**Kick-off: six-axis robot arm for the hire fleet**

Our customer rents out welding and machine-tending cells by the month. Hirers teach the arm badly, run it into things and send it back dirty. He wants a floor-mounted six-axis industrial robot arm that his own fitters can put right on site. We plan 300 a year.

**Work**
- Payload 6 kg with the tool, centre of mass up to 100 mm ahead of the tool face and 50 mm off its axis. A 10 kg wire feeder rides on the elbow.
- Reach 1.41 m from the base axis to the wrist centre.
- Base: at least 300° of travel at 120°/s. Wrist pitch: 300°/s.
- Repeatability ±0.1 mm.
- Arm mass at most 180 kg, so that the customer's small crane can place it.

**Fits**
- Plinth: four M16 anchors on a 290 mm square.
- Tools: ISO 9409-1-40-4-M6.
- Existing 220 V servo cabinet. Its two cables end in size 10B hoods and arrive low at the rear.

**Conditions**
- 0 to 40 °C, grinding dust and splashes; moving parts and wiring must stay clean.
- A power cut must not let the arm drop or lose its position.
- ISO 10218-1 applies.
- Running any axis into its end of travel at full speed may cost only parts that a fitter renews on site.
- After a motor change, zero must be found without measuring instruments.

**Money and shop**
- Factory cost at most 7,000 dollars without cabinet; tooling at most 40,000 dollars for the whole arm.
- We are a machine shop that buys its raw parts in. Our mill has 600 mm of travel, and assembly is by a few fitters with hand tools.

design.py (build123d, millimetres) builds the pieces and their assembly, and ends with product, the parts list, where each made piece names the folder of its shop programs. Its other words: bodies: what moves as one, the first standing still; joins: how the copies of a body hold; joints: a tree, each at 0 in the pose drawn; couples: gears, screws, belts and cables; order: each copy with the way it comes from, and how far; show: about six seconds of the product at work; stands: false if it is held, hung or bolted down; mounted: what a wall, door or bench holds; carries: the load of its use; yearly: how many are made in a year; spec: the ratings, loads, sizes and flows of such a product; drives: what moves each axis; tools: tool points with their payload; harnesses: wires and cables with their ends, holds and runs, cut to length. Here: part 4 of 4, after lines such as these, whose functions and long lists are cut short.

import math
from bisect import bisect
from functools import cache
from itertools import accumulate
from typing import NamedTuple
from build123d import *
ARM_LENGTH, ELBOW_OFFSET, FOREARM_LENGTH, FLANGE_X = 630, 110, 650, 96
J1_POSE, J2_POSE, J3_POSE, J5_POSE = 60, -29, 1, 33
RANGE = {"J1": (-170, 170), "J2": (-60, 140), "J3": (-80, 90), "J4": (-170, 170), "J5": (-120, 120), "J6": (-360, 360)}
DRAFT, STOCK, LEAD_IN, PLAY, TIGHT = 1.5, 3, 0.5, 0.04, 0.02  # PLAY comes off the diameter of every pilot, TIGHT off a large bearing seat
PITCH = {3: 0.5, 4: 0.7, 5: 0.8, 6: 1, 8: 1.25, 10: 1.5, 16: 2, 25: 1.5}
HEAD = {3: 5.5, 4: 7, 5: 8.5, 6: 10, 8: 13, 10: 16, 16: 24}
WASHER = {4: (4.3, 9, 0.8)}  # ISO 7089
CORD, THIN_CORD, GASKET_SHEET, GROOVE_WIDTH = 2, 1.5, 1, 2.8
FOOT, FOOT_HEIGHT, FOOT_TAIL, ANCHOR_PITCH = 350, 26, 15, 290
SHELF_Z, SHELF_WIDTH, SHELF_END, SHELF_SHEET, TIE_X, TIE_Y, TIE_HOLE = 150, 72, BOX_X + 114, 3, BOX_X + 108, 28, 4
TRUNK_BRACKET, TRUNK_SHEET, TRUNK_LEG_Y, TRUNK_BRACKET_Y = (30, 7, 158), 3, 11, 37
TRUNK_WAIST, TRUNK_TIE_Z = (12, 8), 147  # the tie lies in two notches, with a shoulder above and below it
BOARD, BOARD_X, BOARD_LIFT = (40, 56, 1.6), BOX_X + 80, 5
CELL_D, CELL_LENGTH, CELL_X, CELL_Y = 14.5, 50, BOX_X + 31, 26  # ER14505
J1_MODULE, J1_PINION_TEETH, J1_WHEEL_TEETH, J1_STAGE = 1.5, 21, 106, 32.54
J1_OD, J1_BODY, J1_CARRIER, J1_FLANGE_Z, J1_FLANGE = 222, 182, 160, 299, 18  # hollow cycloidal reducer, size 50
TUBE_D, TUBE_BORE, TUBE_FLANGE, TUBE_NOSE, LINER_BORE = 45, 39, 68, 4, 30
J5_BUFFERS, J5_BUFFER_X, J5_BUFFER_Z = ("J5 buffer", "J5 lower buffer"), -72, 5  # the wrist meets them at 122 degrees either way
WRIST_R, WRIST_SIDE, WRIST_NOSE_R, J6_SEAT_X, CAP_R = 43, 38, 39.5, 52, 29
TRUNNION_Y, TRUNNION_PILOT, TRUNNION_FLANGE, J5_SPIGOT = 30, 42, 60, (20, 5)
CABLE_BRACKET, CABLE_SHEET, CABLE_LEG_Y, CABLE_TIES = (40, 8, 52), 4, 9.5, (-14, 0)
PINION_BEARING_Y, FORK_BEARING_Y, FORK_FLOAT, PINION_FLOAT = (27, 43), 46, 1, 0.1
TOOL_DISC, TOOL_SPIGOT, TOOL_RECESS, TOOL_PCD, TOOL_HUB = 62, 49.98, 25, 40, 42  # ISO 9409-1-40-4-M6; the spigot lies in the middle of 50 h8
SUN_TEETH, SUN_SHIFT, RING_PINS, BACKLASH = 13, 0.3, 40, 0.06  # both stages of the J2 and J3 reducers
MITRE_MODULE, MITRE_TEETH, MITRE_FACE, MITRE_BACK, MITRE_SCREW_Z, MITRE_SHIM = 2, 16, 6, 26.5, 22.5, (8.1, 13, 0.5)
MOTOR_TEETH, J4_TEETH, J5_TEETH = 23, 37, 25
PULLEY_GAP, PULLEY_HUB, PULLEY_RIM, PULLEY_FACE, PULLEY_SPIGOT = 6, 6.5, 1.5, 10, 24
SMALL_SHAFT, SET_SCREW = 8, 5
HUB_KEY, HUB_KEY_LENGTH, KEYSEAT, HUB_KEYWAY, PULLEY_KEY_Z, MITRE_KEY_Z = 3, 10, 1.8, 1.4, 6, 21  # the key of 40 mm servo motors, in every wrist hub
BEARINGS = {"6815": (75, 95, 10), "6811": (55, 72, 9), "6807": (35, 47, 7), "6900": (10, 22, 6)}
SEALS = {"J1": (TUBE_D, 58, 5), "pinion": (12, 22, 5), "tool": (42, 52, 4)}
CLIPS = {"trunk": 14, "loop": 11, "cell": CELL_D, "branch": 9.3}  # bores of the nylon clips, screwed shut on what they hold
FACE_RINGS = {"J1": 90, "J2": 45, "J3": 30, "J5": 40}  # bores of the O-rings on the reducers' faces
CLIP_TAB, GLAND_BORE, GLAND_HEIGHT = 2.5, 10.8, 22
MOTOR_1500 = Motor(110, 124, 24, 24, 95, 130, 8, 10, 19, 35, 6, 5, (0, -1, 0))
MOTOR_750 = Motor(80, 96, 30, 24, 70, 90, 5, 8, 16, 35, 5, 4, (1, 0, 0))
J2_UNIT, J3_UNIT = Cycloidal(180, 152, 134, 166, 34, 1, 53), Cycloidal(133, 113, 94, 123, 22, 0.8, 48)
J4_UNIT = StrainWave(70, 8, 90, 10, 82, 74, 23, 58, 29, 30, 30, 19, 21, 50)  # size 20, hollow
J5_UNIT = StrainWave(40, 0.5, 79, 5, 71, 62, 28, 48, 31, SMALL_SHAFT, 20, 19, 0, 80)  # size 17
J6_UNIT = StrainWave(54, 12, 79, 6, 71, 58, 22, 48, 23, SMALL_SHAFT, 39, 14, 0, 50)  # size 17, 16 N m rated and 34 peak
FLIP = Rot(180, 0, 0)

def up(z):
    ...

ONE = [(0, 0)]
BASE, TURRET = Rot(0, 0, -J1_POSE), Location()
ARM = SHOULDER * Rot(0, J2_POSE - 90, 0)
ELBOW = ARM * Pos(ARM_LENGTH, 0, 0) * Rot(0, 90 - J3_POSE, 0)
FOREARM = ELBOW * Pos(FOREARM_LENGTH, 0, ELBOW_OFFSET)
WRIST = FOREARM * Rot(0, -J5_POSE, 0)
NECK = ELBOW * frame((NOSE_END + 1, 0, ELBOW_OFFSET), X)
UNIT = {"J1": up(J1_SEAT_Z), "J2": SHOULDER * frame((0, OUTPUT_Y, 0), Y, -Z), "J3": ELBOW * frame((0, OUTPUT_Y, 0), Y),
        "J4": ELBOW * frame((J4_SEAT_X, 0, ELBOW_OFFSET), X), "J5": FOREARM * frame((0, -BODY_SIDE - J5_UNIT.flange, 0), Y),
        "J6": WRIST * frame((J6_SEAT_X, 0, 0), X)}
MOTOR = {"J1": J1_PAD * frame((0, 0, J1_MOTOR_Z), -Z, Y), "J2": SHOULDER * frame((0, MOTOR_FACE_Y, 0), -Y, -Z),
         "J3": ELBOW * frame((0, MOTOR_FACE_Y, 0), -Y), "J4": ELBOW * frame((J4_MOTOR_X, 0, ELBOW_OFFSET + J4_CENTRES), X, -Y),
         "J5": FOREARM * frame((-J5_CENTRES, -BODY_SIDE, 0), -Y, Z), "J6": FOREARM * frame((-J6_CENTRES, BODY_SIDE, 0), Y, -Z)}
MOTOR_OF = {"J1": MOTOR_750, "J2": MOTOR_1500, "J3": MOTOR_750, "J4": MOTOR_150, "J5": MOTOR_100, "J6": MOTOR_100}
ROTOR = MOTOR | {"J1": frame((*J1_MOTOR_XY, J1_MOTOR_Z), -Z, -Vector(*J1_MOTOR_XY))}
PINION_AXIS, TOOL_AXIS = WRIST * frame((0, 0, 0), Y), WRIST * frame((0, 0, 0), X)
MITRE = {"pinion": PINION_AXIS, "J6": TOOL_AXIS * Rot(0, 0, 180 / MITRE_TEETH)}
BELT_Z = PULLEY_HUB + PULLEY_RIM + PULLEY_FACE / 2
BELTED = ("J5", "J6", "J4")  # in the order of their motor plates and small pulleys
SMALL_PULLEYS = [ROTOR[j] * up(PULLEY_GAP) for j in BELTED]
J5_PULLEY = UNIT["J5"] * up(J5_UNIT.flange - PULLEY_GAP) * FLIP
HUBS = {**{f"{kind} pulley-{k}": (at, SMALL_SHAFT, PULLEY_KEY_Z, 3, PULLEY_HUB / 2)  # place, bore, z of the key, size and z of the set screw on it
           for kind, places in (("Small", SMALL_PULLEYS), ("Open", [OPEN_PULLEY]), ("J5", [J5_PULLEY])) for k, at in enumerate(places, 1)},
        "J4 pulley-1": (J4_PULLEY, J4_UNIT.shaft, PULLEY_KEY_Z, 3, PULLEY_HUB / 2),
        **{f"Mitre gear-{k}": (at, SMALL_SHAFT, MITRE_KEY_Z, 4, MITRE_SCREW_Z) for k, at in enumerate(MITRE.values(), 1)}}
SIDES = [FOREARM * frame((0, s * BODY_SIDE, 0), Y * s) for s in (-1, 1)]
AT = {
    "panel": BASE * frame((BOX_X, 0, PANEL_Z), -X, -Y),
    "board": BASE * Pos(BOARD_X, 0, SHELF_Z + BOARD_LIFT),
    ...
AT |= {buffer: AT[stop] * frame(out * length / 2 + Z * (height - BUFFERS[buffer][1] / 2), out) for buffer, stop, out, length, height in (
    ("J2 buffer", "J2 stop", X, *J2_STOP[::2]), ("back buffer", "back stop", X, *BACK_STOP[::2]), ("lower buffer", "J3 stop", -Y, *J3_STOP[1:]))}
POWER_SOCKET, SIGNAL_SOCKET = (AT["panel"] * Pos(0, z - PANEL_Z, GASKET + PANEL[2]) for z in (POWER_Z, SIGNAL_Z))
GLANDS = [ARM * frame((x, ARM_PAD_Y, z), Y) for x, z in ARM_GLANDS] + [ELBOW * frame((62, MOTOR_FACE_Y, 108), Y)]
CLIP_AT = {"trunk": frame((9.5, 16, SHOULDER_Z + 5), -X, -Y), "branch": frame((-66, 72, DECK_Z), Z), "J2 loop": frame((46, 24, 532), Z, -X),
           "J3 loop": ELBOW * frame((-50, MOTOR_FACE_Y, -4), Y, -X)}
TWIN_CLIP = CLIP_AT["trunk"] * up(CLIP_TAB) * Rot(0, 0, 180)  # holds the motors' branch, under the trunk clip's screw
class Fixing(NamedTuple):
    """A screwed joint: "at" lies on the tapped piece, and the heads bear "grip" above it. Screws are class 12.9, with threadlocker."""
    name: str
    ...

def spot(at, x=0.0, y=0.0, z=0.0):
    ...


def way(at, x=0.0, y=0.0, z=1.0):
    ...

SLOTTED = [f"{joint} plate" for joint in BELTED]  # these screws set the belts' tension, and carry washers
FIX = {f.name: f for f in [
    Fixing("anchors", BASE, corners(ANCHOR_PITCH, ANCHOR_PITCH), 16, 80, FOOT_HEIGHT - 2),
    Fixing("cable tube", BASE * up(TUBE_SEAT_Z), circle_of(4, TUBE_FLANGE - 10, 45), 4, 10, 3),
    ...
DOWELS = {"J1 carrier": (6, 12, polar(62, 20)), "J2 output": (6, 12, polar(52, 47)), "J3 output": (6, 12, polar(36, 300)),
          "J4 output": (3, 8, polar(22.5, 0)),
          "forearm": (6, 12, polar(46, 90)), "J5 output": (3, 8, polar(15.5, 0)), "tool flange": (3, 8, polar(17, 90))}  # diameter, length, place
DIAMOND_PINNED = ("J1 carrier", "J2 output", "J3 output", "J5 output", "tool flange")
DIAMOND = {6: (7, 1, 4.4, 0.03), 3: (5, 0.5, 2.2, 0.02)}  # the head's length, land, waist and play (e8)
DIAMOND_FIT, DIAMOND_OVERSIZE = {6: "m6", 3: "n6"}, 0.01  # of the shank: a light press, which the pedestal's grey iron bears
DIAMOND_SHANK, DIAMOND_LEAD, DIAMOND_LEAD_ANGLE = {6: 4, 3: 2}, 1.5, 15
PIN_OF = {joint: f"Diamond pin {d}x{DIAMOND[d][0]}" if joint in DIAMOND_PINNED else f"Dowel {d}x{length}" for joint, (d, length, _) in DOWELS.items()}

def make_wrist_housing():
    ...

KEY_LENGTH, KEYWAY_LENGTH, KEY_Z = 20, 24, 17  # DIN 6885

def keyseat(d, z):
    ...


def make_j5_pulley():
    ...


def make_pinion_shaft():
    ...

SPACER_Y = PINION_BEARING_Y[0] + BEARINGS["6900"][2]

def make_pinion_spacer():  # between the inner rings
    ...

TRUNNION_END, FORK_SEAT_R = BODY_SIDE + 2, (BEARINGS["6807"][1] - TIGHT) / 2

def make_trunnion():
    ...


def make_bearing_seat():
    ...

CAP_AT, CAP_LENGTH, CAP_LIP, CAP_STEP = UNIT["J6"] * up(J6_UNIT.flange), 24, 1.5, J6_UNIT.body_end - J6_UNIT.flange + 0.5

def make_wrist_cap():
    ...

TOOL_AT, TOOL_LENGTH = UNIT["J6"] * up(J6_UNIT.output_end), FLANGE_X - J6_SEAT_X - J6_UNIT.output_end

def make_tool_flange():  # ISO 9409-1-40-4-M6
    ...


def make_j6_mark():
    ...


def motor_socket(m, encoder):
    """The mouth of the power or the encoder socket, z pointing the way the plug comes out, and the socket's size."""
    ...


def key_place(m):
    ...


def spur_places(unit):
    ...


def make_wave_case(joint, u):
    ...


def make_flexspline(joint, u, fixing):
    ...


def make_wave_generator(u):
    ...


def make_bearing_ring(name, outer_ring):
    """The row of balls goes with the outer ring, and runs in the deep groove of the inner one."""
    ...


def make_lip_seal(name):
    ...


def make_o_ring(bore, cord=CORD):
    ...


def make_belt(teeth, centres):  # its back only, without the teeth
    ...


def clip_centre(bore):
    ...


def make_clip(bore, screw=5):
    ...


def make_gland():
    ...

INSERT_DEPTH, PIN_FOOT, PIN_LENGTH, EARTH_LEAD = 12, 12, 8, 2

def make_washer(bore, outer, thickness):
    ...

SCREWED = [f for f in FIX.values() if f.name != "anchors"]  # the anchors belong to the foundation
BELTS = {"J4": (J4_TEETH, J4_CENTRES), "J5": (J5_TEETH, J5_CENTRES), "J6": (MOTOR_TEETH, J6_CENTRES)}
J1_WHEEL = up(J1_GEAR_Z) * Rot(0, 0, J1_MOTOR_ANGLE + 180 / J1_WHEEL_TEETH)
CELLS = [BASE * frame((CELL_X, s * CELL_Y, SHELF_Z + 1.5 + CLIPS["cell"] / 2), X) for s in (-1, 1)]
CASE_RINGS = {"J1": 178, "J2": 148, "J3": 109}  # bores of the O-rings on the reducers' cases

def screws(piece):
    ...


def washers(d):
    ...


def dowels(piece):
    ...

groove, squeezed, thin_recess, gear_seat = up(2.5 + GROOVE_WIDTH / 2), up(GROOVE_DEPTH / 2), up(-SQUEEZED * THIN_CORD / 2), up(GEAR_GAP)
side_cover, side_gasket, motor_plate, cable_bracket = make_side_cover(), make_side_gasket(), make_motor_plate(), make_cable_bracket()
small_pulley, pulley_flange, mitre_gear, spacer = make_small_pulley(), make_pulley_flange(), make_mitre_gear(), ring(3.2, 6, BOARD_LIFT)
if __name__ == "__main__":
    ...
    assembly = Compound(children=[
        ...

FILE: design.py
        J5_PULLEY * make_j5_pulley(),  # J5 pulley-1
        SIDES[0] * up(PULLEY_GAP + BELT_Z) * make_belt(*BELTS["J5"]),  # J5 belt-1
        SIDES[1] * up(PULLEY_GAP + BELT_Z) * make_belt(*BELTS["J6"]),  # J6 belt-1
        UNIT["J5"] * make_wave_case("J5", J5_UNIT),  # J5 circular spline-1
        UNIT["J5"] * make_flexspline("J5", J5_UNIT, "J5 output"),  # J5 flexspline-1
        UNIT["J5"] * make_wave_generator(J5_UNIT),  # J5 wave generator-1
        SIDES[1] * make_bearing_seat(),  # Bearing seat-1
        PINION_AXIS * up(FORK_BEARING_Y) * make_bearing_ring("6807", False),  # Fork bearing inner ring-1
        PINION_AXIS * up(FORK_BEARING_Y) * make_bearing_ring("6807", True),  # Fork bearing outer ring-1
        WRIST * make_wrist_housing(),  # Wrist housing-1
        PINION_AXIS * make_trunnion(),  # Trunnion-1
        FIX["J5 output"].at * squeezed * make_o_ring(FACE_RINGS["J5"]),  # J5 face O-ring-1
        FIX["trunnion"].at * thin_recess * make_o_ring(TRUNNION_PILOT, THIN_CORD),  # Trunnion O-ring-1
        UNIT["J6"] * thin_recess * make_o_ring(J6_UNIT.back, THIN_CORD),  # J6 case O-ring-1
        *[PINION_AXIS * up(y) * make_bearing_ring("6900", False) for y in PINION_BEARING_Y],  # Pinion bearing inner ring
        *[PINION_AXIS * up(y) * make_bearing_ring("6900", True) for y in PINION_BEARING_Y],  # Pinion bearing outer ring
        PINION_AXIS * up(TRUNNION_END - LEAD_IN) * FLIP * make_lip_seal("pinion"),  # Pinion lip seal-1
        PINION_AXIS * make_pinion_shaft(),  # Pinion shaft-1
        PINION_AXIS * up(SPACER_Y) * make_pinion_spacer(),  # Pinion spacer-1
        *[at * up(MITRE_BACK) * make_washer(*MITRE_SHIM) for at in MITRE.values()],  # Mitre shim
        *[at * mitre_gear for at in MITRE.values()],  # Mitre gear
        UNIT["J6"] * make_wave_case("J6", J6_UNIT),  # J6 circular spline-1
        UNIT["J6"] * make_flexspline("J6", J6_UNIT, "tool flange"),  # J6 flexspline-1
        MITRE["J6"] * up(J6_SEAT_X) * make_wave_generator(J6_UNIT),  # J6 wave generator-1
        CAP_AT * make_wrist_cap(),  # Wrist cap-1
        CAP_AT * up(CAP_LENGTH - CAP_LIP) * FLIP * make_lip_seal("tool"),  # Flange lip seal-1
        TOOL_AT * make_tool_flange(),  # Tool flange-1
        AT["J6 mark"] * make_j6_mark(),  # J6 mark-1
        *[AT[name] * cable_bracket for name in ("elbow bracket", "forearm bracket")],  # Cable bracket
        *[at * make_gland() for at in GLANDS],  # Cable gland
        CLIP_AT["trunk"] * make_clip(CLIPS["trunk"]),  # Trunk clip-1
        *[at * make_clip(CLIPS["branch"]) for at in (CLIP_AT["branch"], TWIN_CLIP)],  # Branch clip
        *[CLIP_AT[name] * make_clip(CLIPS["loop"]) for name in ("J2 loop", "J3 loop")],  # Loop clip
        *dowels("Diamond pin 6x7"),  # Diamond pin 6x7
        *dowels("Diamond pin 3x5"),  # Diamond pin 3x5
        *dowels("Dowel 6x12"),  # Dowel 6x12
        *dowels("Dowel 3x8"),  # Dowel 3x8
        *washers(4),  # Washer M4
        *screws("Screw M3x6"),  # Screw M3x6
        *screws("Screw M3x10"),  # Screw M3x10
        *screws("Screw M3x12"),  # Screw M3x12
        *screws("Screw M3x16"),  # Screw M3x16
        *screws("Screw M3x25"),  # Screw M3x25
        *screws("Screw M4x8"),  # Screw M4x8
        *screws("Screw M4x10"),  # Screw M4x10
        *screws("Screw M4x12"),  # Screw M4x12
        *screws("Screw M4x20"),  # Screw M4x20
        *screws("Screw M4x35"),  # Screw M4x35
        *screws("Screw M5x10"),  # Screw M5x10
        *screws("Screw M5x12"),  # Screw M5x12
        *screws("Screw M5x16"),  # Screw M5x16
        *screws("Screw M5x35"),  # Screw M5x35
        *screws("Screw M6x20"),  # Screw M6x20
        *screws("Screw M8x20"),  # Screw M8x20
        *screws("Screw M8x30"),  # Screw M8x30
        *screws("Screw M10x35"),  # Screw M10x35
        *screws("Button screw M3x6"),  # Button screw M3x6
        *screws("Button screw M3x8"),  # Button screw M3x8
        *screws("Button screw M4x12"),  # Button screw M4x12
        *screws("Button screw M5x10"),  # Button screw M5x10
        *screws("Painted screw M3x8"),  # Painted screw M3x8
        *screws("Painted screw M3x20"),  # Painted screw M3x20
        *screws("Painted screw M4x10"),  # Painted screw M4x10
        *screws("Painted screw M4x12"),  # Painted screw M4x12
        *screws("Painted screw M4x16"),  # Painted screw M4x16
        *screws("Painted screw M5x12"),  # Painted screw M5x12
        *screws("Painted screw M5x30"),  # Painted screw M5x30
        *screws("Painted screw M6x25"),  # Painted screw M6x25
        *screws("Painted screw M6x30"),  # Painted screw M6x30
        *screws("Painted screw M8x30"),  # Painted screw M8x30
        *screws("Painted screw M10x16"),  # Painted screw M10x16
        *screws("Set screw M3x5"),  # Set screw M3x5
        *screws("Set screw M4x5"),  # Set screw M4x5
        *screws("Set screw M6x12"),  # Set screw M6x12
        *screws("Plug M6x6"),  # Plug M6x6
        *screws("Plug M8x8"),  # Plug M8x8
    ])


# ---------------------------------------------------------------- copies by joint, and steps of the order
WATTS = {"J1": (750, 1), "J2": (1500, 1), "J3": (750, 2), "J4": (150, 1), "J5": (100, 1), "J6": (100, 2)}  # size of the motor, and which copy
MOTOR_DATA = {1500: (4.78, 8.2, 7200), 750: (2.39, 4.4, 3100), 150: (0.48, 1.6, 850), 100: (0.32, 1.1, 680)}  # N m, amps, grams
RATIO = {"J1": J1_STAGE * J1_WHEEL_TEETH / J1_PINION_TEETH, "J2": 1 + RING_PINS * J2_UNIT.teeth / SUN_TEETH, "J3": 1 + RING_PINS * J3_UNIT.teeth / SUN_TEETH,
         "J4": J4_UNIT.ratio * J4_TEETH / MOTOR_TEETH, "J5": J5_UNIT.ratio * J5_TEETH / MOTOR_TEETH, "J6": J6_UNIT.ratio}
EFFICIENCY = 0.8
PEAK = {"J1": 780, "J2": 1500, "J3": 610, "J4": 73, "J5": 56, "J6": 32}  # N m that motor and reducer allow
SPEED = {"J1": 140, "J2": 105, "J3": 170, "J4": 440, "J5": 375, "J6": 520}


def motor(joint, *parts):
    watts, copy = WATTS[joint]
    return [f"Motor {watts} W {part}-{copy}" for part in parts or ("stator", "brake", "encoder")]


def screws_of(*joints):
    every = [(f.name, f.piece()) for f in SCREWED for _ in f.points]
    return [f"{piece}-{sum(p == piece for _, p in every[:k + 1])}" for k, (name, piece) in enumerate(every) if name in joints]


def washers_of(*joints):
    every = [(joint, FIX[joint].d) for joint in SLOTTED for _ in FIX[joint].points]
    return [f"Washer M{d}-{sum(size == d for _, size in every[:k + 1])}" for k, (joint, d) in enumerate(every) if joint in joints]


def dowel_of(joint):
    return f"{PIN_OF[joint]}-{[j for j in DOWELS if PIN_OF[j] == PIN_OF[joint]].index(joint) + 1}"


def fasteners(*joints):
    return screws_of(*joints) + washers_of(*joints) + [dowel_of(joint) for joint in joints if joint in DOWELS]


def copies(text):
    return [name if name[-2] == "-" else f"{name}-1" for name in text.split(", ")]


def put(names, at=None, travel=30):
    """A step; the copies come in along the z of "at", from behind if travel is negative."""
    step = {"put": copies(names) if isinstance(names, str) and names[0] != "@" else [names] if isinstance(names, str) else names}
    return step if at is None else step | {"from": way(at, z=math.copysign(1, travel)), "travel": abs(travel)}


def lead_in(names, link, *moves):
    return put(names) | {"path": [way(link, *move) for move in moves]}


def screw(*joints):
    return [put(names, FIX[joint].at, FIX[joint].length + 2) for joint in joints for names in (washers_of(joint), screws_of(joint)) if names]


def pin(joint, side=1):
    return put([dowel_of(joint)], FIX[joint].at, 10 * side)


def group(name, *steps):
    return {"group": name, "steps": list(steps)}


def mount(name, joint, travel=30):
    return [put(name, FIX[joint].at, travel), *screw(joint)]


def bearing(name, copy=1):
    return [f"{name} bearing {side} ring-{copy}" for side in ("inner", "outer")]


def wave_unit(joint):
    return copies(f"{joint} circular spline, {joint} flexspline, {joint} wave generator")


def sealed_reducer(joint):
    return [put(copies(f"{joint} reducer case, {joint} reducer carrier") + CRANKS[joint]), put(f"{joint} case O-ring", UNIT[joint], 30),
            put(f"{joint} face O-ring", UNIT[joint], -10)]


def geared_motor(joint, key, gear, o_ring):
    return [group(f"{joint} drive", put(motor(joint) + motor(joint, "rotor")), put(o_ring, MOTOR[joint], 45),
                  put(key, ROTOR[joint] * key_place(MOTOR_OF[joint]), 10),
                  put(gear, ROTOR[joint], 40), *screw("J1 pinion" if joint == "J1" else f"{joint} gear")),
            put(f"@{joint} drive", MOTOR[joint], -80), *screw(f"{joint} motor", f"{joint} grease", f"{joint} outlet")]


def key_of(hub):
    return f"Key {HUB_KEY}x{HUB_KEY_LENGTH}-{list(HUBS).index(hub) + 1}"


def with_key(*hubs):
    return [copy for hub in hubs for copy in (hub, key_of(hub), *screws_of(hub))]


def keyed(hub, name=None, travel=25):
    at, bore, z, *_ = HUBS[hub]
    return [put(key_of(hub), at * keyseat(bore, z).at, 5), put(name or hub, at, travel), *screw(hub)]


def belt_motor(joint, *steps):
    k = BELTED.index(joint) + 1
    return [group(f"pulley {k}", put(f"Small pulley-{k}"), put(f"Pulley flange-{k}", SMALL_PULLEYS[k - 1], 5)),
            group(f"{joint} drive", put(motor(joint) + motor(joint, "rotor")), put(f"Motor plate-{k}", MOTOR[joint], 120), *screw(f"{joint} motor"),
                  *keyed(f"Small pulley-{k}", f"@pulley {k}"), *steps)]


def wrist_drive(joint):
    """The loose belt is hung on the motor's pulley, and slides over the open end of the driven pulley as the motor goes in."""
    return [*belt_motor(joint, put(f"{joint} belt") | LOOPED_ON), *mount(f"@{joint} drive", f"{joint} plate", 105)]


def buffered_stop(stop, buffer):
    stop_piece, buffer_piece = (name[0].upper() + name[1:] for name in (stop, buffer))
    return [group(stop, put(stop_piece), *mount(buffer_piece, buffer)), *mount(f"@{stop}", stop)]


def cover(name, gasket, joint):
    return [put(gasket, FIX[joint].at), *mount(name, joint)]

CRANKS = {joint: [f"{joint} crank gear-{k}" for k in (1, 2, 3)] for joint in ("J2", "J3")}
LOOPED_ON = {"in_place": "threaded"}  # a slack belt, hung over one pulley
ORDER = [
    # The pedestal is bolted to a turn-over stand, which leaves its foot open for the screws inside
    put("Pedestal"), put("Tube O-ring", BASE, 50), group("cable tube", put("Cable tube"), put("Tube liner", BASE, -20)),
    *mount("@cable tube", "cable tube", 50), put("J1 face O-ring", BASE, 110),
    pin("J1 carrier", -1), put("J1 stop", BASE, 40), *screw("J1 stop"),
    group("centre gear", put("J1 centre gear"), put(bearing("J1", 1), TURRET, -15), put(bearing("J1", 2), TURRET, 15)),
    group("J1 reducer", put("J1 reducer case, J1 reducer carrier"), put("J1 case O-ring", TURRET), put("@centre gear", TURRET)),
    group("turret", put("Turret"), put("J1 lip seal", TURRET, -70), put("@J1 reducer", TURRET, -70), *screw("J1 case")),
    put("@turret", TURRET, 110), *screw("J1 carrier", "earth"), *mount("Trunk bracket", "trunk bracket"),
    *mount("J1 dog", "J1 dog"), put("J1 buffer", AT["J1 dog"]), *mount("Zero mark-1", "zero mark"), *mount("Zero mark-2", "base mark"),
    *mount("Rating plate", "rating plate"), *screw("sight hole"), put("J1 boot", TURRET),
    put("Trunk clip", TWIN_CLIP), *mount("Branch clip-2", "trunk clip"), *mount("Branch clip", "branch clip"), *mount("Loop clip-1", "J2 loop clip"),
    *geared_motor("J1", "Key 5x20-1", "J1 pinion", "Motor O-ring 70-1"),
    group("J2 reducer", *sealed_reducer("J2")), *mount("@J2 reducer", "J2 case", 60),
    *buffered_stop("J2 stop", "J2 buffer"), *buffered_stop("back stop", "back buffer"),
    group("lower arm", put("Lower arm"), put("Cable gland-1, Cable gland-2", GLANDS[0], 15), pin("J2 output", -1), pin("J3 output", -1)),
    *mount("@lower arm", "J2 output", 40), *geared_motor("J2", "Key 6x20", "J2 input gear", "Motor O-ring 95"),
    group("J3 reducer", *sealed_reducer("J3")),
    group("elbow", put("Elbow housing"), *mount("@J3 reducer", "J3 case", 60), *buffered_stop("J3 stop", "lower buffer"), *mount("J3 buffer", "J3 buffer"),
          put("Cable gland-3", GLANDS[2], 15), *mount("Loop clip-2", "J3 loop clip"),
          lead_in("Cable bracket-1", ELBOW, (0, 18, 0), (0, 0, 50), (-130, 0, 0)), *screw("elbow bracket", "purge port", "nose rib")),
    put("@elbow", UNIT["J3"], 40), *screw("J3 output"), *geared_motor("J3", "Key 5x20-2", "J3 input gear", "Motor O-ring 70-2"),
    group("J4 reducer", put(wave_unit("J4")), *keyed("J4 pulley-1")), *mount("@J4 reducer", "J4 case", 110),
    put("J4 belt") | LOOPED_ON,
    group("neck", put("Neck"), put(bearing("Nose"), NECK, -50)),
    put("Roll tube", NECK, 110), pin("J4 output"), *mount("@neck", "J4 output", 50), *screw("J4 dog"), *mount("J4 stop", "J4 stop"),
    *mount("J4 mark", "J4 mark"), pin("forearm", -1),
    # Both pinion bearings are pressed on by their inner rings, with the shaft's end backed up
    group("pinion", put("Pinion shaft"), put(bearing("Pinion", 2), PINION_AXIS, -40), put("Pinion spacer", PINION_AXIS, -35)),
    group("trunnion", put("Trunnion"), put("@pinion", PINION_AXIS, 50), put(bearing("Pinion", 1), PINION_AXIS, -25),
          put("Pinion lip seal", PINION_AXIS, 35), put("Mitre shim-1", PINION_AXIS, -20), *keyed("Mitre gear-1", travel=-20)),
    group("J6 reducer", put(wave_unit("J6")), put("Mitre shim-2", TOOL_AXIS, -20), *keyed("Mitre gear-2", travel=-20)),
    group("tool flange", put("Tool flange"), pin("tool flange", -1)),
    group("wrist housing", put("Wrist housing"), pin("J5 output", -1)),  # on the bench, so that no press force passes through the reducer
    group("fork bearing", put("Bearing seat"), put(bearing("Fork"), SIDES[1], -15)),
    group("wrist cap", put("Wrist cap"), put("Flange lip seal", CAP_AT, -30)),
    put("Forearm body", NECK, 30), *screw("forearm"), lead_in("Cable bracket-2", FOREARM, (60, -20, 0), (0, 0, -90)), *screw("forearm bracket"),
    *mount("J5 buffer", "J5 buffer"), *mount("J5 buffer-2", "J5 lower buffer"),
    put("@wrist housing", TOOL_AXIS, 120), put("J5 face O-ring", PINION_AXIS, -40), *mount(wave_unit("J5"), "J5 case", 40), *screw("J5 output"),
    put("Trunnion O-ring", PINION_AXIS, 40), *mount("@trunnion", "trunnion", 50), *mount("@fork bearing", "bearing seat", 45),
    put("J6 case O-ring", TOOL_AXIS), put("@J6 reducer", TOOL_AXIS, 60), *mount("@wrist cap", "J6 case"), *mount("@tool flange", "tool flange"),
    *mount("J6 mark", "J6 mark"), *screw("wrist grease"), *keyed("J5 pulley-1"), *keyed("Open pulley-1"),
    group("connector plate", put("Connector plate"), *mount("Socket housing, Socket insert", "power socket"),
          *mount("Signal socket, Signal insert", "signal socket"), *mount("Battery shelf", "shelf", -30), *screw("plate earth"),
          put("Cell clip-1, Cell clip-2", BASE), put("Backup cell-1, Backup cell-2", CELLS[0], 60), *screw("cell clips"),
          put([f"Board spacer-{k}" for k in (1, 2, 3, 4)], BASE), *mount("Battery board", "board")),
    put("Connector gasket", AT["panel"]), *mount("@connector plate", "panel", 140),
    # The J4 motor goes in low, so that its pulley enters the slack belt. Its plate is then drawn up on the lugs until the gauge at the port reads
    # the belt's tension, and only then screwed fast.
    *belt_motor("J4"), lead_in("@J4 drive", ELBOW, (-1, 0, 0), (0, 0, -8), (-140, 0, 0)), *screw("J4 plate"), put("Port plug", AT["belt port"], 15),
    *wrist_drive("J5"), *wrist_drive("J6"),
    *cover("Side plate", "Plate gasket", "side plate"), *cover("Rear cover", "Rear gasket", "rear cover"), *cover("Belly plate", "Belly gasket", "belly"),
    *cover("Side cover-1", "Side gasket-1", "near cover"), *cover("Side cover-2", "Side gasket-2", "far cover"),
]

# ---------------------------------------------------------------- wiring
# The cabinet, with its six servo drivers, brake relays and stop circuit, is left out: the wiring ends at the two sockets of the base.
# Rails: 220 V three-phase from each axis's driver (J2 8.2 A, J1 and J3 4.4 A, J4 1.6 A, J5 and J6 1.1 A; 2.5 times that for seconds);
#   24 V from each driver's brake relay (0.8 A at most); 5 V, 0.15 A from each driver's encoder port; 3.6 V, 0.2 mA from the battery board.
# Each motor: U, V and W from the lower socket (J2 on 40 A contacts, the others on 16 A), two brake wires from the upper socket, and an earth wire.
# Each encoder: a screened data pair and two AWG24 supply wires from the upper socket (0.09 V is lost on the way to J6, warm), and two backup wires
#   from the battery board.
# The lower socket's leading PE contact feeds a welded star point, which earths the pedestal, the connector plate and the six motors.
# The cabinet's stop button cuts the drivers and the 24 V, and the brakes close by their springs.
# Outside the castings all wires lie in a second, closed insulation of PUR sleeve, conduit or glue-lined shrink tube, on which glands and plugs seal.
# Through J1 and J4 the wires have no sleeve and no tie, so that each twists by itself, 480 and 515 degrees a metre; the stiffest, the data pair, bears 660.
#   Above the cable tube they lie in a wide conduit, which hangs from the turret and ends free in the tube. A cable tie closes the J1 boot on it.
#   J1 and J4 stand on their zero marks when the ties and clips on either side of them are closed, so the twist is the same both ways.
# The trunk lies in a loop in the pedestal, so that the connector plate draws out 100 mm with the cells while all stays plugged.
# The wrist harness unplugs under the rear cover. The arm harness's housings go on after threading; its clips open.
PHASE_WIRE, BRAKE_AMPS = {1500: "AWG16", 750: "AWG20", 150: "AWG24", 100: "AWG24"}, {1500: 0.8, 750: 0.45, 150: 0.3, 100: 0.3}
TRUNK_D, WRIST_BUNDLE_D = 13.8, 7
DATA_PAIR = {"kind": "2x0.14 screened PTFE robot cable 600 V", "d": 2.7}
ARM_AXES, WRIST_AXES = ("J2", "J1", "J3", "J4"), ("J5", "J6")  # in the order of the sockets' contacts


def plugs(*joints):
    return {f"{joint} {name}": plug(joint, name == "encoder") for joint in joints for name in ("power", "encoder")}


def plug(joint, encoder):
    m = MOTOR_OF[joint]
    mouth = MOTOR[joint] * motor_socket(m, encoder)[0]
    kind = ("M12 8" if encoder else "M23 6" if joint == "J2" else "M17 7") if m.key else "DF11 2x4" if encoder else "Micro-Fit 2x3"
    return ({"on": motor(joint, "encoder" if encoder else "stator")[0], "by": kind, "at": spot(mouth), "out": way(mouth), "row": way(mouth, 1, 0, 0),
             "keyed": f"by the length of its lead and a sleeve marked {joint}"} | ({"exit": way(ELBOW)} if joint == "J3" else {})
            | ({"after": f"@{joint} drive"} if joint in BELTED else {}) | ({"fitted_in_place": True} if joint in ARM_AXES else {}))


def wrist_plugs(side, other):
    return {f"wrist {name}": {"by": kind, "body": "elbow", "at": spot(ELBOW, x, 0, z), "out": way(ELBOW, 0, side, 0), "row": way(ELBOW, 1, 0, 0),
                              "mates": f"{other}.wrist {name}"} for name, kind, x, z in (("power", "Micro-Fit 2x6", 14, 133), ("encoder", "DF11 2x8", 6, 146))}


def behind(socket):
    return {"at": spot(socket, z=-INSERT_DEPTH), "out": way(socket, z=-1), "fitted_in_place": True}


def earth_ring(joint, out):
    return {"on": screws_of(joint)[0], "by": f"ring M{FIX[joint].d}", "at": spot(FIX[joint].at, z=FIX[joint].grip - 0.8), "out": way(BASE, *out),
            "row": way(FIX[joint].at)}


def covered(kind, *via):
    return {"via": list(via), "cover": kind}


def clipped(copy, place, size):
    at = place * clip_centre(CLIPS[size])
    return {"by": copy, "at": spot(at), "along": way(at)}


def tied(copy, place, hole):
    return {"tie": copy, "at": spot(AT[place], CABLE_TIES[hole], CABLE_LEG_Y - WRIST_BUNDLE_D / 2, CABLE_BRACKET[2] - 6), "along": way(AT[place], 1, 0, 0)}


def breakout(link, at, along):
    return {"at": spot(link, *at), "along": way(link, *along)}


def led(link, *points):
    return [spot(link, *p) for p in points]


def motor_wires(joint, starts, ends):
    watts = WATTS[joint][0]
    size, amps = PHASE_WIRE[watts], MOTOR_DATA[watts][1]
    power = [(f"{joint}_U", size, "red", amps), (f"{joint}_V", size, "white", amps), (f"{joint}_W", size, "black", amps), ("PE", size, "green-yellow", 0),
             (f"{joint}_BRAKE+", "AWG24", "orange", BRAKE_AMPS[watts]), (f"{joint}_BRAKE-", "AWG24", "blue", BRAKE_AMPS[watts])]
    return [[net, start, end, f"{awg} PTFE flex 600 V {colour}", load] for (net, awg, colour, load), start, end in zip(power, starts, ends)]


def pins(end, count, k=0):
    return [f"{end}.{count * k + n + 1}" for n in range(count)]


def arm_pins(joint, name, count):
    """Where the arm harness ends: at the motor, or at the plugs of the wrist harness."""
    return pins(f"wrist {name}", count, WRIST_AXES.index(joint)) if joint in WRIST_AXES else pins(f"{joint} {name}", count)


def encoder_wires(joint, starts, ends, rail=False):
    """The supply is on pins 1 and 2 of an encoder, the backup on 6 and 7; on the battery board all backup wires share two rails."""
    wires = (("5V", "AWG24", "red", 0.15), ("0V", "AWG24", "black", 0.15), ("BAT+", "AWG26", "violet", 0.001), ("BAT-", "AWG26", "grey", 0.001))
    return [[f"{net}>" * (rail and "BAT" in net) + f"{joint}_{net}", start, end, f"{awg} PTFE flex 600 V {colour}", amps]
            for (net, awg, colour, amps), start, end in zip(wires, starts[:2] + starts[-2:], ends[:2] + ends[-2:])]


def base_wires(k, joint):
    signal = pins("signal", 7, k)
    return (motor_wires(joint, [*pins("power", 3, k), "star.1", *signal[5:]], arm_pins(joint, "power", 6))
            + encoder_wires(joint, signal[:2] + pins("battery", 2, k), arm_pins(joint, "encoder", 7), rail=True))


def wrist_wires(joint):
    return (motor_wires(joint, arm_pins(joint, "power", 6), pins(f"{joint} power", 6))
            + encoder_wires(joint, arm_pins(joint, "encoder", 7), pins(f"{joint} encoder", 7)))


def data_pair(joint, starts, ends):
    cores = (("SD+", "blue", 0.02), ("SD-", "white", 0.02), ("SCREEN", "screen", 0))
    return DATA_PAIR | {"from": starts[0].split(".")[0], "to": ends[0].split(".")[0],
                        "cores": [[f"{joint}_{net}", start.split(".")[1], end.split(".")[1], colour, amps]
                                  for (net, colour, amps), start, end in zip(cores, starts[2:], ends[2:])]}


HARNESSES = [
    {"name": "Arm", "after": "@connector plate",
     "ends": {"power": {"on": "Socket housing-1", "drawn": "Socket insert-1", "by": "heavy-duty 24", "amps": 16, **behind(POWER_SOCKET)},
              "signal": {"on": "Signal socket-1", "drawn": "Signal insert-1", "by": "heavy-duty 42", "amps": 10, **behind(SIGNAL_SOCKET)},
              "battery": {"board": "Battery board-1", "ref": "J3"},
              "star": {"by": "splice", **breakout(BASE, (-118, -26, 82), (1, 0, 0))},
              "earth": earth_ring("earth", (-1, 0, 0)), "plate earth": earth_ring("plate earth", (0, -1, 0)),
              **plugs(*ARM_AXES), **wrist_plugs(-1, "Wrist")},
     "holds": {"backup": breakout(BASE, (-112, 0, 100), (1, 0, -0.3)),
               "root": breakout(BASE, (-58, -8, 76), (1, -0.6, -0.2)), "loop": breakout(BASE, (62, 2, 26), (-0.7, 0.6, -0.35)),
               "foot": {"tie": "Trunk bracket-1", "at": spot(AT["trunk bracket"], 0, TRUNK_LEG_Y + TRUNK_SHEET + TRUNK_D / 2, TRUNK_TIE_Z),
                        "along": [0, 0, 1]},
               "tube": breakout(TURRET, (0, 0, 305), (0, 0, 1)), "boot": breakout(TURRET, (0, 0, 422), (0, 0, 1)),
               "shelf tie": {"tie": "Battery shelf-1", "at": spot(BASE, SHELF_END - 2, TIE_Y, SHELF_Z + 3), "along": way(BASE, 0, 1, 0)},
               "web": clipped("Trunk clip-1", CLIP_AT["trunk"], "trunk"), "twin": clipped("Branch clip-2", TWIN_CLIP, "branch"),
               "deck": clipped("Branch clip-1", CLIP_AT["branch"], "branch"), "motors": breakout(TURRET, (-53, 120, 346), (0, 1, 0.1)),
               "shoulder": clipped("Loop clip-1", CLIP_AT["J2 loop"], "loop"), "elbow": clipped("Loop clip-2", CLIP_AT["J3 loop"], "loop"),
               **{f"gland {k}": {"by": f"Cable gland-{k}", "at": spot(at, z=GLAND_HEIGHT / 2), "along": way(at)} for k, at in enumerate(GLANDS, 1)},
               "J3": breakout(ELBOW, (-58, 68, 42), (0.4, 0.35, 0.85)), "J4": breakout(ELBOW, (62, 28, 108), (0, -1, 0))},
     "runs": [["power", 116, "root"], ["signal", 60, "backup"], ["backup", 63, "root"], ["star", 68, "root"],
              ["plate earth", 90, *led(BASE, (-160, -28, 118)), "star"], ["earth", 250, *led(BASE, (-48, -45, 190), (-25, -62, 125), (-70, -32, 88)), "star"],
              covered("braid", "battery", 110, *led(BASE, (-72, -14, 192), (-58, -12, 162)), "shelf tie", 190, *led(BASE, (-66, 52, 136), (-95, 30, 120), (-140, 20, 116)), "backup"),
              covered("braid", "root", 175, *led(BASE, (-5, -48, 66), (52, -48, 50)), "loop"), covered("sleeve", "loop", 98, "foot"),
              ["foot", 242, "tube"], covered("conduit 20", "tube", 117, "boot"), covered("shrink", "boot", 33, "web"),
              covered("sleeve", "web", 200, *led(TURRET, (-3, -12, 505), (-3, 15, 532), (-2, 40, 505)), "twin", 150, *led(TURRET, (-8, 30, 400), (-42, 36, 362)),
                      "deck", 49, "motors"),
              covered("shrink", "motors", 200, *led(TURRET, (-42, 200, 358), (-20, 232, 398)), "J1 power"),
              covered("shrink", "motors", 265, *led(TURRET, (-48, 210, 375), (-26, 236, 450)), "J1 encoder"),
              covered("shrink", "motors", 138, *led(TURRET, (-35, 165, 372)), "J2 power"),
              covered("shrink", "motors", 195, *led(TURRET, (-15, 200, 380)), "J2 encoder"),
              covered("sleeve", "web", 112, *led(TURRET, (6, -6, 500), (22, -4, 532)), "shoulder", 490,
                      *led(TURRET, (20, 130, 555), (-25, 175, 635), (-10, 80, 660)), "gland 1"),
              covered("sleeve", "gland 1", 300, *led(ARM, (235, -125, 6), (345, -125, 6)), "gland 2", 400,
                      *led(TURRET, (-95, 75, 790), (-175, 110, 870)), "elbow"),
              covered("sleeve", "elbow", 48, "J3", 205, *led(ELBOW, (-15, 108, 92), (42, 114, 108)), "gland 3"),
              covered("shrink", "J3", 205, *led(ELBOW, (-15, 110, 66), (55, 130, 62)), "J3 power"),
              covered("shrink", "J3", 240, *led(ELBOW, (-25, 130, 70), (50, 185, 62)), "J3 encoder"),
              ["gland 3", 33, "J4"], ["J4", 90, *led(ELBOW, (62, -10, 118)), "J4 power"], ["J4", 120, *led(ELBOW, (54, -12, 122), (28, -30, 150)), "J4 encoder"],
              ["J4", 110, *led(ELBOW, (54, -12, 120), (32, -26, 130)), "wrist power"],
              ["J4", 130, *led(ELBOW, (55, -10, 122), (30, -28, 138)), "wrist encoder"]],
     "wires": [*(wire for k, joint in enumerate(ARM_AXES + WRIST_AXES) for wire in base_wires(k, joint)),
               *(["PE", end, "star.1", "2.5 mm2 flex green-yellow"] for end in ("power.PE", "earth.1", "plate earth.1"))],
     "cables": [data_pair(joint, pins("signal", 7, k), arm_pins(joint, "encoder", 7)) for k, joint in enumerate(ARM_AXES + WRIST_AXES)]},
    {"name": "Wrist", "after": "@connector plate",
     "ends": {**wrist_plugs(1, "Arm"), **plugs(*WRIST_AXES)},
     "holds": {"roll in": tied("Cable bracket-1", "elbow bracket", 0), "roll out": tied("Cable bracket-2", "forearm bracket", 1)},
     "runs": [["wrist power", 92, *led(ELBOW, (26, 24, 131), (48, 8, 120)), "roll in"],
              ["wrist encoder", 122, *led(ELBOW, (24, 27, 142), (48, 10, 124)), "roll in"],
              ["roll in", 330, "roll out"],
              ["roll out", 65, "J5 power"], ["roll out", 80, "J5 encoder"],
              ["roll out", 130, *led(FOREARM, (-230, -8, -26), (-190, 8, -27)), "J6 power"],
              ["roll out", 130, *led(FOREARM, (-226, -22, -26)), "J6 encoder"]],
     "wires": [wire for joint in WRIST_AXES for wire in wrist_wires(joint)],
     "cables": [data_pair(joint, arm_pins(joint, "encoder", 7), pins(f"{joint} encoder", 7)) for joint in WRIST_AXES]},
    *({"name": f"Cell {cell}", "after": "Battery board-1",
       "ends": {"cell": {"on": f"Backup cell-{k}", "by": "lead", "at": spot(CELLS[k - 1], 0, CELL_D / 2, CELL_LENGTH / 2 - 3), "out": [0, 0, 1],
                         "row": way(CELLS[0]), "pitch": 1.5},
                "board": {"board": "Battery board-1", "ref": ref, "keyed": "either cell may take either socket"}},
       "runs": [["cell", 36, "board"]],
       "wires": [[f"CELL_{cell}", "cell.1", "board.1", "AWG26 red", 0.01], ["BAT-", "cell.2", "board.2", "AWG26 black", 0.01]]}
       for cell, k, ref in (("A", 2, "J1"), ("B", 1, "J2"))),
]

# ---------------------------------------------------------------- product
YELLOW, BLACK, STEEL = "#f8c200 paint", "blackened steel", "steel"
MADE = {
    ("cast iron", YELLOW): "Pedestal",
    ("ductile iron", YELLOW): "Turret, Lower arm",
    ("aluminium A356", YELLOW): "Elbow housing, Rear cover, Neck, Forearm body, Side cover, Wrist housing",
    ("aluminium 6061-T6", YELLOW): "Wrist cap",
    ("aluminium 5052-H32", YELLOW): "Belly plate",
    ("aluminium 5052-H32", "#30343a paint"): "Side plate",
    ("aluminium 5052-H32", "#45463a paint"): "Rating plate",
    ("aluminium 6061-T6", "aluminium"): "Small pulley, Open pulley, J4 pulley, J5 pulley, Pulley flange, Bearing seat",
    ("case-hardening steel 16MnCr5", STEEL): "J1 pinion, J2 input gear, J3 input gear",
    ("steel C45", STEEL): "Trunnion, Pinion shaft, Pinion spacer",
    ("steel C45", BLACK): "Cable tube, Tool flange, J2 stop, J4 stop, J4 mark",
    ("structural steel S355", BLACK): "J1 stop",
    ("alloy steel 42CrMo4", YELLOW): "J1 dog",
    ("steel C45", YELLOW): "Back stop, J3 stop",
    ("mild steel S235", YELLOW): "Connector plate",
    ("mild steel S235", "zinc steel"): "Battery shelf, Trunk bracket, Cable bracket, Motor plate",
    ("mild steel S235", "#8f8550 paint"): "Zero mark",
    ("aluminium 5052-H32", "#8f8550 paint"): "J6 mark",
    ("acetal (POM)", "white plastic"): "Roll tube",
    ("acetal (POM)", "black plastic"): "Tube liner",
    ("rubber NBR", "black rubber"): "Connector gasket, Side gasket, Rear gasket, Plate gasket, Belly gasket, J1 buffer, J1 boot",
    ("TPU", "#9a8a66 rubber"): "J2 buffer",
    ("TPU", "#e8b000 rubber"): "Back buffer, Lower buffer, J3 buffer, J5 buffer",
    ("FR4", "green plastic"): "Battery board",
}


def bought(name, material, finish, grams, threads=None):
    return {"bought": name, "material": material, "finish": finish, "grams": grams} | ({"threads": threads} if threads else {})


def motor_pieces(joint):
    m, (watts, _) = MOTOR_OF[joint], WATTS[joint]
    torque, amps, grams = MOTOR_DATA[watts]
    name = f"AC servo motor 220 V {watts} W, {torque} N m, {amps} A, flange {m.side}, shaft {m.shaft} x {m.shaft_length} with keyseat and seal, with 24 V holding brake and 17-bit multi-turn absolute encoder"
    end = Fixing("end", up(m.shaft_length), ONE, m.end_screw, 0, 0).threads(Location(), 10) if m.key else None
    return {f"Motor {watts} W {part}": bought(name, material, finish, round(share * grams), threads) for part, material, finish, share, threads in (
        ("stator", "aluminium", "#1c1c1e paint", 0.53, None), ("rotor", STEEL, STEEL, 0.24, end), ("brake", STEEL, "#2b2b2e paint", 0.19, None),
        ("encoder", "PA6", "black plastic", 0.04, None))}


def cycloidal_pieces(joint, name, gear, fixing, grams):
    return {f"{joint} reducer case": bought(name, STEEL, BLACK if joint == "J1" else YELLOW, grams[0]),
            f"{joint} {gear}": bought(name, STEEL, STEEL, grams[2]),
            f"{joint} reducer carrier": bought(name, STEEL, STEEL, grams[1], FIX[fixing].threads(UNIT[joint]))}


def wave_pieces(joint, size, ratio, fixing, grams):
    name = f"strain wave reducer size {size}, ratio {ratio}, sealed, with crossed roller output bearing and input bearings"
    return {f"{joint} circular spline": bought(name, STEEL, YELLOW if joint == "J6" else STEEL, grams[0]),
            f"{joint} wave generator": bought(name, STEEL, STEEL, grams[2]),
            f"{joint} flexspline": bought(name, STEEL, STEEL, grams[1], FIX[fixing].threads(UNIT[joint]))}


def socket_pieces(housing, insert, contacts):
    name = f"heavy-duty connector size 10B, bulkhead housing for a latching hood, {contacts}"
    return {housing: bought(name, "aluminium", "grey paint", 130), insert: bought(name, "PC", "grey plastic", 70)}


PIECES = {
    **{name: {"folder": name.lower().replace(" ", "_"), "material": material, "finish": finish} for (material, finish), names in MADE.items()
       for name in names.split(", ")},
    **motor_pieces("J1"), **motor_pieces("J2"), **motor_pieces("J4"), **motor_pieces("J5"),
    **cycloidal_pieces("J1", "hollow cycloidal reducer size 50, ratio 32.54, with angular-contact main bearings and centre gear", "centre gear",
                       "J1 carrier", (5300, 8200, 1400)),
    **cycloidal_pieces("J2", "cycloidal reducer size 60, ratio 164, with angular-contact main bearings", "crank gear", "J2 output", (2950, 5500, 150)),
    **cycloidal_pieces("J3", "cycloidal reducer size 25, ratio 149, with angular-contact main bearings", "crank gear", "J3 output", (1350, 2200, 85)),
    **wave_pieces("J4", "20, hollow", J4_UNIT.ratio, "J4 output", (620, 360, 220)),
    **wave_pieces("J5", 17, J5_UNIT.ratio, "J5 output", (350, 270, 90)),
    **wave_pieces("J6", 17, J6_UNIT.ratio, "tool flange", (420, 190, 100)),
    **{f"{place} bearing {side} ring": bought(f"ball bearing {name}-2RS, {' x '.join(map(str, BEARINGS[name]))}", STEEL, STEEL, grams / 2)
       for place, name, grams in (("J1", "6811", 84), ("Fork", "6807", 28)) for side in ("inner", "outer")},
    **{f"Nose bearing {side} ring": bought("ball bearing 6815-2RS, clearance C2, 75 x 95 x 10", STEEL, STEEL, 75) for side in ("inner", "outer")},
    **{f"Pinion bearing {side} ring": {"bought": "BEARING 6900"} for side in ("inner", "outer")},
    **{f"{place} lip seal": bought(f"rotary shaft lip seal {' x '.join(map(str, SEALS[name]))} NBR", "rubber NBR", "black rubber", grams)
       for place, name, grams in (("J1", "J1", 20), ("Pinion", "pinion", 3), ("Flange", "tool", 6))},
    **{f"{joint} {place} O-ring": {"bought": f"ORING {bore}x{CORD}", "material": "rubber NBR"}
       for place, rings in (("case", CASE_RINGS), ("face", FACE_RINGS)) for joint, bore in rings.items()},
    **{f"Motor O-ring {m.pilot}": {"bought": f"ORING {m.pilot}x{CORD}", "material": "rubber NBR"} for m in (MOTOR_750, MOTOR_1500)},
    **{f"{place} O-ring": {"bought": f"ORING {bore}x{cord}", "material": "rubber NBR"}
       for place, bore, cord in (("Tube", TUBE_D, CORD), ("Trunnion", TRUNNION_PILOT, THIN_CORD), ("J6 case", J6_UNIT.back, THIN_CORD))},
    **{f"Washer M{d}": {"bought": f"ISO7089 M{d}"} for d in WASHER},
    **{f"Key {m.key}x{KEY_LENGTH}": bought(f"parallel key DIN 6885 A {m.key} x {m.key} x {KEY_LENGTH}", STEEL, STEEL, m.key - 1)
       for m in (MOTOR_750, MOTOR_1500)},
    **{f"{joint} belt": bought(f"toothed belt HTD {length}-5M-9", "rubber CR", "black rubber", round(length / 28))
       for joint, length in (("J4", 275), ("J5", 525), ("J6", 400))},
    **socket_pieces("Socket housing", "Socket insert", "frame with leading PE, male modules of 3 contacts 690 V 40 A and 20 contacts 500 V 16 A"),
    **socket_pieces("Signal socket", "Signal insert", "insert of 42 crimp contacts 250 V 10 A"),
    f"Key {HUB_KEY}x{HUB_KEY_LENGTH}": bought(f"parallel key DIN 6885 A {HUB_KEY} x {HUB_KEY} x {HUB_KEY_LENGTH}", STEEL, STEEL, 0.7),
    "Mitre gear": bought(f"mitre gear module {MITRE_MODULE}, {MITRE_TEETH} teeth, case-hardened, teeth ground, bore {SMALL_SHAFT} H7 with keyway", STEEL, STEEL, 35,
                         FIX["Mitre gear-1"].threads(PINION_AXIS, SET_SCREW)),
    "Mitre shim": bought("shim washer 8 x 13, 0.3 to 0.7 thick, chosen to set the mesh", STEEL, STEEL, 0.3),
    "Port plug": bought("blanking plug M25 x 1.5 with seal", "PA6", "black plastic", 6,
                        [{"male": True, "d": 25, "pitch": 1.5, "from": [0, 0, 0], "to": [0, 0, -8]}]),
    "Backup cell": bought("lithium cell ER14505 3.6 V 2400 mAh with leads", STEEL, "#1f6fc4 plastic", 19),
    "Board spacer": bought(f"nylon spacer 6 x 3.2 x {BOARD_LIFT}", "PA6", "white plastic", 0.2),
    **{f"{name.capitalize()} clip": bought(f"cable clip, P-shaped, {math.ceil(bore) - 1} mm, for M{3 if name == 'cell' else 5}", "PA6",
                                           "black plastic", 3) for name, bore in CLIPS.items()},
    "Cable gland": bought("cable gland M25 x 1.5, split, with seal", "PA6", "black plastic", 18,
                          [{"male": True, "d": 25, "pitch": 1.5, "from": [0, 0, 0], "to": [0, 0, -9]}]),
    **{PIN_OF[joint]: bought(f"diamond locating pin, hardened and ground, head {d} e8 x {DIAMOND[d][0]}, shank {DIAMOND_SHANK[d]} {DIAMOND_FIT[d]} x {length // 2}",
                             STEEL, STEEL, {6: 1.5, 3: 0.25}[d])
       if joint in DIAMOND_PINNED else {"bought": f"ISO2338 {d}x{length}"} for joint, (d, length, _) in DOWELS.items()},
    **{f.piece(): {"bought": {"Set screw": "ISO4026", "Button screw": "ISO7380"}.get(f.head, "ISO4762") + f" M{f.d}x{f.length}",
                   "finish": YELLOW if f.head == "Painted screw" else BLACK} for f in SCREWED if f.head != "Plug"},
    **{f.piece(): bought(f"screw plug M{f.d} x {f.length} with collar {HEAD[f.d]}, hexagon socket and NBR seal under the collar", STEEL, YELLOW, f.d - 3,
                         [{"male": True, "d": f.d, "pitch": PITCH[f.d], "from": [0, 0, 0], "to": [0, 0, -f.length]}]) for f in SCREWED if f.head == "Plug"},
}
BODIES = {
    "base": ["Pedestal-1"],
    "turret": copies("Turret, J1 boot, J1 reducer case, J1 lip seal, J1 case O-ring, Rating plate, Zero mark, J1 dog, J1 buffer, J2 stop, J2 buffer, Back stop, "
                     "Back buffer, J1 bearing outer ring-2, Motor O-ring 70, Motor O-ring 95, "
                     "J2 reducer case, J2 case O-ring, Trunk clip, Branch clip, Branch clip-2, Loop clip") + motor("J1") + motor("J2")
    + fasteners("J1 case", "J1 motor", "J1 grease", "J1 dog", "zero mark", "rating plate", "J2 case", "J2 motor", "J2 grease", "J2 stop", "back stop",
                "J2 buffer", "back buffer", "trunk clip", "branch clip", "J2 loop clip", "sight hole"),
    "lower arm": copies("Lower arm, J2 reducer carrier, J2 face O-ring, J3 reducer carrier, J3 face O-ring, Cable gland, Cable gland-2")
    + fasteners("J2 output", "J3 output", "J2 outlet", "J3 outlet"),
    "elbow": copies("Elbow housing, J3 reducer case, J3 case O-ring, Motor O-ring 70-2, Rear cover, Side plate, J3 stop, J4 stop, J4 mark, Motor plate-3, J4 belt, J4 circular spline, "
                    "Cable bracket, Cable gland-3, Loop clip-2, Rear gasket, Plate gasket, Port plug, J3 buffer, Lower buffer, Nose bearing outer ring")
    + motor("J3") + motor("J4")
    + fasteners("J3 case", "J3 motor", "J3 grease", "J3 stop", "J4 case", "J4 motor", "J4 plate", "J4 stop", "J4 mark", "side plate", "rear cover",
                "elbow bracket", "J3 loop clip", "purge port", "J3 buffer", "lower buffer", "nose rib"),
    "forearm": copies("Forearm body, J5 buffer, J5 buffer-2, Neck, J4 flexspline, Roll tube, Belly plate, Side gasket, Side gasket-2, Side cover, Side cover-2, Motor plate, Motor plate-2, J5 belt, J6 belt, "
                      "J5 circular spline, Bearing seat, Fork bearing outer ring, Cable bracket-2, Belly gasket, Nose bearing inner ring")
    + motor("J5") + motor("J6")
    + fasteners("J4 output", "J4 dog", "forearm", "forearm bracket", "belly", "near cover", "far cover", "J5 motor", "J6 motor", "J5 plate",
                "J6 plate", "J5 case", "bearing seat", *J5_BUFFERS),
    "wrist": copies("Wrist housing, J5 flexspline, Trunnion, Fork bearing inner ring, Pinion bearing outer ring, Pinion bearing outer ring-2, Pinion lip seal, J6 circular spline, "
                    "Wrist cap, Flange lip seal, J5 face O-ring, Trunnion O-ring, J6 case O-ring") + fasteners("J5 output", "trunnion",
                            "wrist grease", "J6 case"),
    "flange": copies("Tool flange, J6 flexspline, J6 mark") + fasteners("tool flange", "J6 mark"),
    "J1 centre gear": copies("J1 centre gear, J1 bearing inner ring, J1 bearing inner ring-2"),
    "J1 rotor": motor("J1", "rotor") + copies("Key 5x20, J1 pinion") + fasteners("J1 pinion"),
    "J2 rotor": motor("J2", "rotor") + copies("Key 6x20, J2 input gear") + fasteners("J2 gear"),
    "J3 rotor": motor("J3", "rotor") + copies("Key 5x20-2, J3 input gear") + fasteners("J3 gear"),
    **{f"{joint} crank {k + 1}": [gear] for joint in CRANKS for k, gear in enumerate(CRANKS[joint])},
    **{f"{joint} rotor": motor(joint, "rotor") + with_key(f"Small pulley-{k}") + [f"Pulley flange-{k}"] for k, joint in enumerate(BELTED, 1)},
    "J4 input": copies("J4 wave generator") + with_key("J4 pulley-1"),
    "J5 input": copies("J5 wave generator") + with_key("J5 pulley-1"),
    "J6 input": copies("J6 wave generator, Mitre shim-2") + with_key("Mitre gear-2"),
    "J6 pinion": copies("Pinion shaft, Pinion bearing inner ring, Pinion bearing inner ring-2, Pinion spacer, Mitre shim")
    + with_key("Mitre gear-1", "Open pulley-1"),
}


def hinge(name, on, at, moves=None):
    return {"name": name, "type": "hinge", "on": on, "moves": moves or name, "at": spot(at), "axis": way(at)}


def axis(name, on, moves, at, pose=0):
    return hinge(name, on, at, moves) | {"range": [end - pose for end in RANGE[name]]}


def couple(follows, drive, ratio, between, **kind):
    return {"follows": follows, "drive": drive, "ratio": ratio, "between": copies(between), **kind}


product = {
    "name": "Six-axis industrial robot arm, 6 kg, 1.4 m",
    "yearly": 300,
    "pieces": PIECES,
    "bodies": BODIES,
    # Dowels (m6) and lip seals bring their own oversize, and are drawn at their nominal sizes
    "joins": [[*copies(text), "press"] for text in (
        "J1 lip seal, Turret", "Tube liner, Cable tube", "Fork bearing outer ring, Bearing seat", "Nose bearing inner ring, Neck",
        "Pinion lip seal, Trunnion", "Flange lip seal, Wrist cap",
        *(f"{dowel_of(joint)}, {piece}" for joint, piece in (("J1 carrier", "Pedestal"), ("J2 output", "Lower arm"), ("J3 output", "Lower arm"),
                                                            ("J5 output", "Wrist housing"), ("tool flange", "Tool flange"))),
        *(f"J1 bearing inner ring-{k}, J1 centre gear" for k in (1, 2)),
        *(f"Pinion bearing inner ring-{k}, Pinion shaft" for k in (1, 2)),
        *(f"Pulley flange-{k}, Small pulley-{k}" for k in (1, 2, 3)))]
    + [[*copies(text), "glue"] for text in ("J1 buffer, J1 dog", "J1 boot, Turret")]
    + [[f"Backup cell-{k}", f"Cell clip-{k}", "clamp"] for k in (1, 2)],
    "joints": [
        axis("J1", "base", "turret", up(J1_FLANGE_Z), J1_POSE), axis("J2", "turret", "lower arm", UNIT["J2"], J2_POSE),
        axis("J3", "lower arm", "elbow", UNIT["J3"] * FLIP, J3_POSE),
        axis("J4", "elbow", "forearm", UNIT["J4"]), axis("J5", "forearm", "wrist", PINION_AXIS * FLIP, J5_POSE), axis("J6", "wrist", "flange", TOOL_AT),
        hinge("J1 centre gear", "turret", J1_WHEEL), hinge("J1 rotor", "turret", MOTOR["J1"] * FLIP),
        hinge("J2 rotor", "turret", MOTOR["J2"] * FLIP), hinge("J3 rotor", "elbow", MOTOR["J3"] * FLIP),
        *(hinge(f"{joint} crank {k + 1}", "lower arm", UNIT[joint] * at) for joint, unit in (("J2", J2_UNIT), ("J3", J3_UNIT))
          for k, at in enumerate(spur_places(unit))),
        hinge("J4 input", "elbow", UNIT["J4"]), hinge("J4 rotor", "elbow", MOTOR["J4"]),
        hinge("J5 input", "forearm", UNIT["J5"] * FLIP), hinge("J5 rotor", "forearm", MOTOR["J5"]),
        hinge("J6 input", "wrist", UNIT["J6"]), hinge("J6 pinion", "wrist", PINION_AXIS * up(TRUNNION_Y)), hinge("J6 rotor", "forearm", MOTOR["J6"]),
    ],

    "couples": [
        couple("J1 centre gear", "J1", -J1_STAGE, "J1 centre gear, J1 reducer carrier", unit=True),
        couple("J1 rotor", "J1 centre gear", -J1_WHEEL_TEETH / J1_PINION_TEETH, "J1 pinion, J1 centre gear"),
        *(couple(f"{joint} crank {k + 1}", joint, -RING_PINS, f"{gear}, {joint} reducer {driven}", unit=True)
          for joint, driven in (("J2", "carrier"), ("J3", "case")) for k, gear in enumerate(CRANKS[joint])),
        *(couple(f"{joint} rotor", joint, RATIO[joint], f"{joint} input gear, {joint} crank gear", planet=True) for joint in CRANKS),
        *(couple(f"{joint} input", joint, -unit.ratio, f"{joint} wave generator, {joint} flexspline", unit=True)
          for joint, unit in (("J4", J4_UNIT), ("J5", J5_UNIT), ("J6", J6_UNIT))),
        couple("J6 pinion", "J6 input", -1, "Mitre gear, Mitre gear-2"),
        *({"follows": f"{joint} rotor", "drive": drive, "between": copies(pulleys), "belt": f"{joint} belt-1"} for joint, drive, pulleys in (
            ("J4", "J4 input", "Small pulley-3, J4 pulley"), ("J5", "J5 input", "Small pulley-1, J5 pulley"), ("J6", "J6 pinion", "Small pulley-2, Open pulley-1"))),
    ],
    "drives": [{"joint": joint, "by": motor(joint, "stator", "rotor"), "rated": round(MOTOR_DATA[WATTS[joint][0]][0] * RATIO[joint] * EFFICIENCY, 1),
                "peak": PEAK[joint],
                "speed": SPEED[joint], "brake": True} | ({"with": "J5"} if joint == "J6" else {}) for joint in RANGE],
    "tools": [{"on": "Tool flange-1", "at": spot(WRIST, FLANGE_X), "payload_kg": 6}],
    "carries": [{"on": ["Tool flange-1"], "newtons": 59}, {"on": ["Elbow housing-1"], "newtons": 98}],
    "harnesses": HARNESSES,
    "order": ORDER,
    "show": [{"move": {"J1": -130, "J2": 55, "J3": 10, "J5": -90}, "seconds": 1.4},
             {"move": {"J2": 75, "J3": 5, "J5": -85, "J6": 90}, "seconds": 0.8},
             {"move": {"J1": -30, "J2": 30, "J3": 40, "J4": 90, "J5": 20, "J6": -90}, "seconds": 1.4},
             {"move": {"J1": 45, "J2": 40, "J3": -30, "J4": -90, "J5": -100, "J6": 280}, "seconds": 1.3},
             {"move": {joint: 0 for joint in RANGE}, "seconds": 1.4}],
    "stands": False,
    "mounted": ["Pedestal-1"],
    "spec": {"grams": 160000, "volts": 220, "mates": [["Tool flange-1", f"PCD {TOOL_PCD}"], ["Pedestal-1", f"holes {ANCHOR_PITCH}"]]},
}
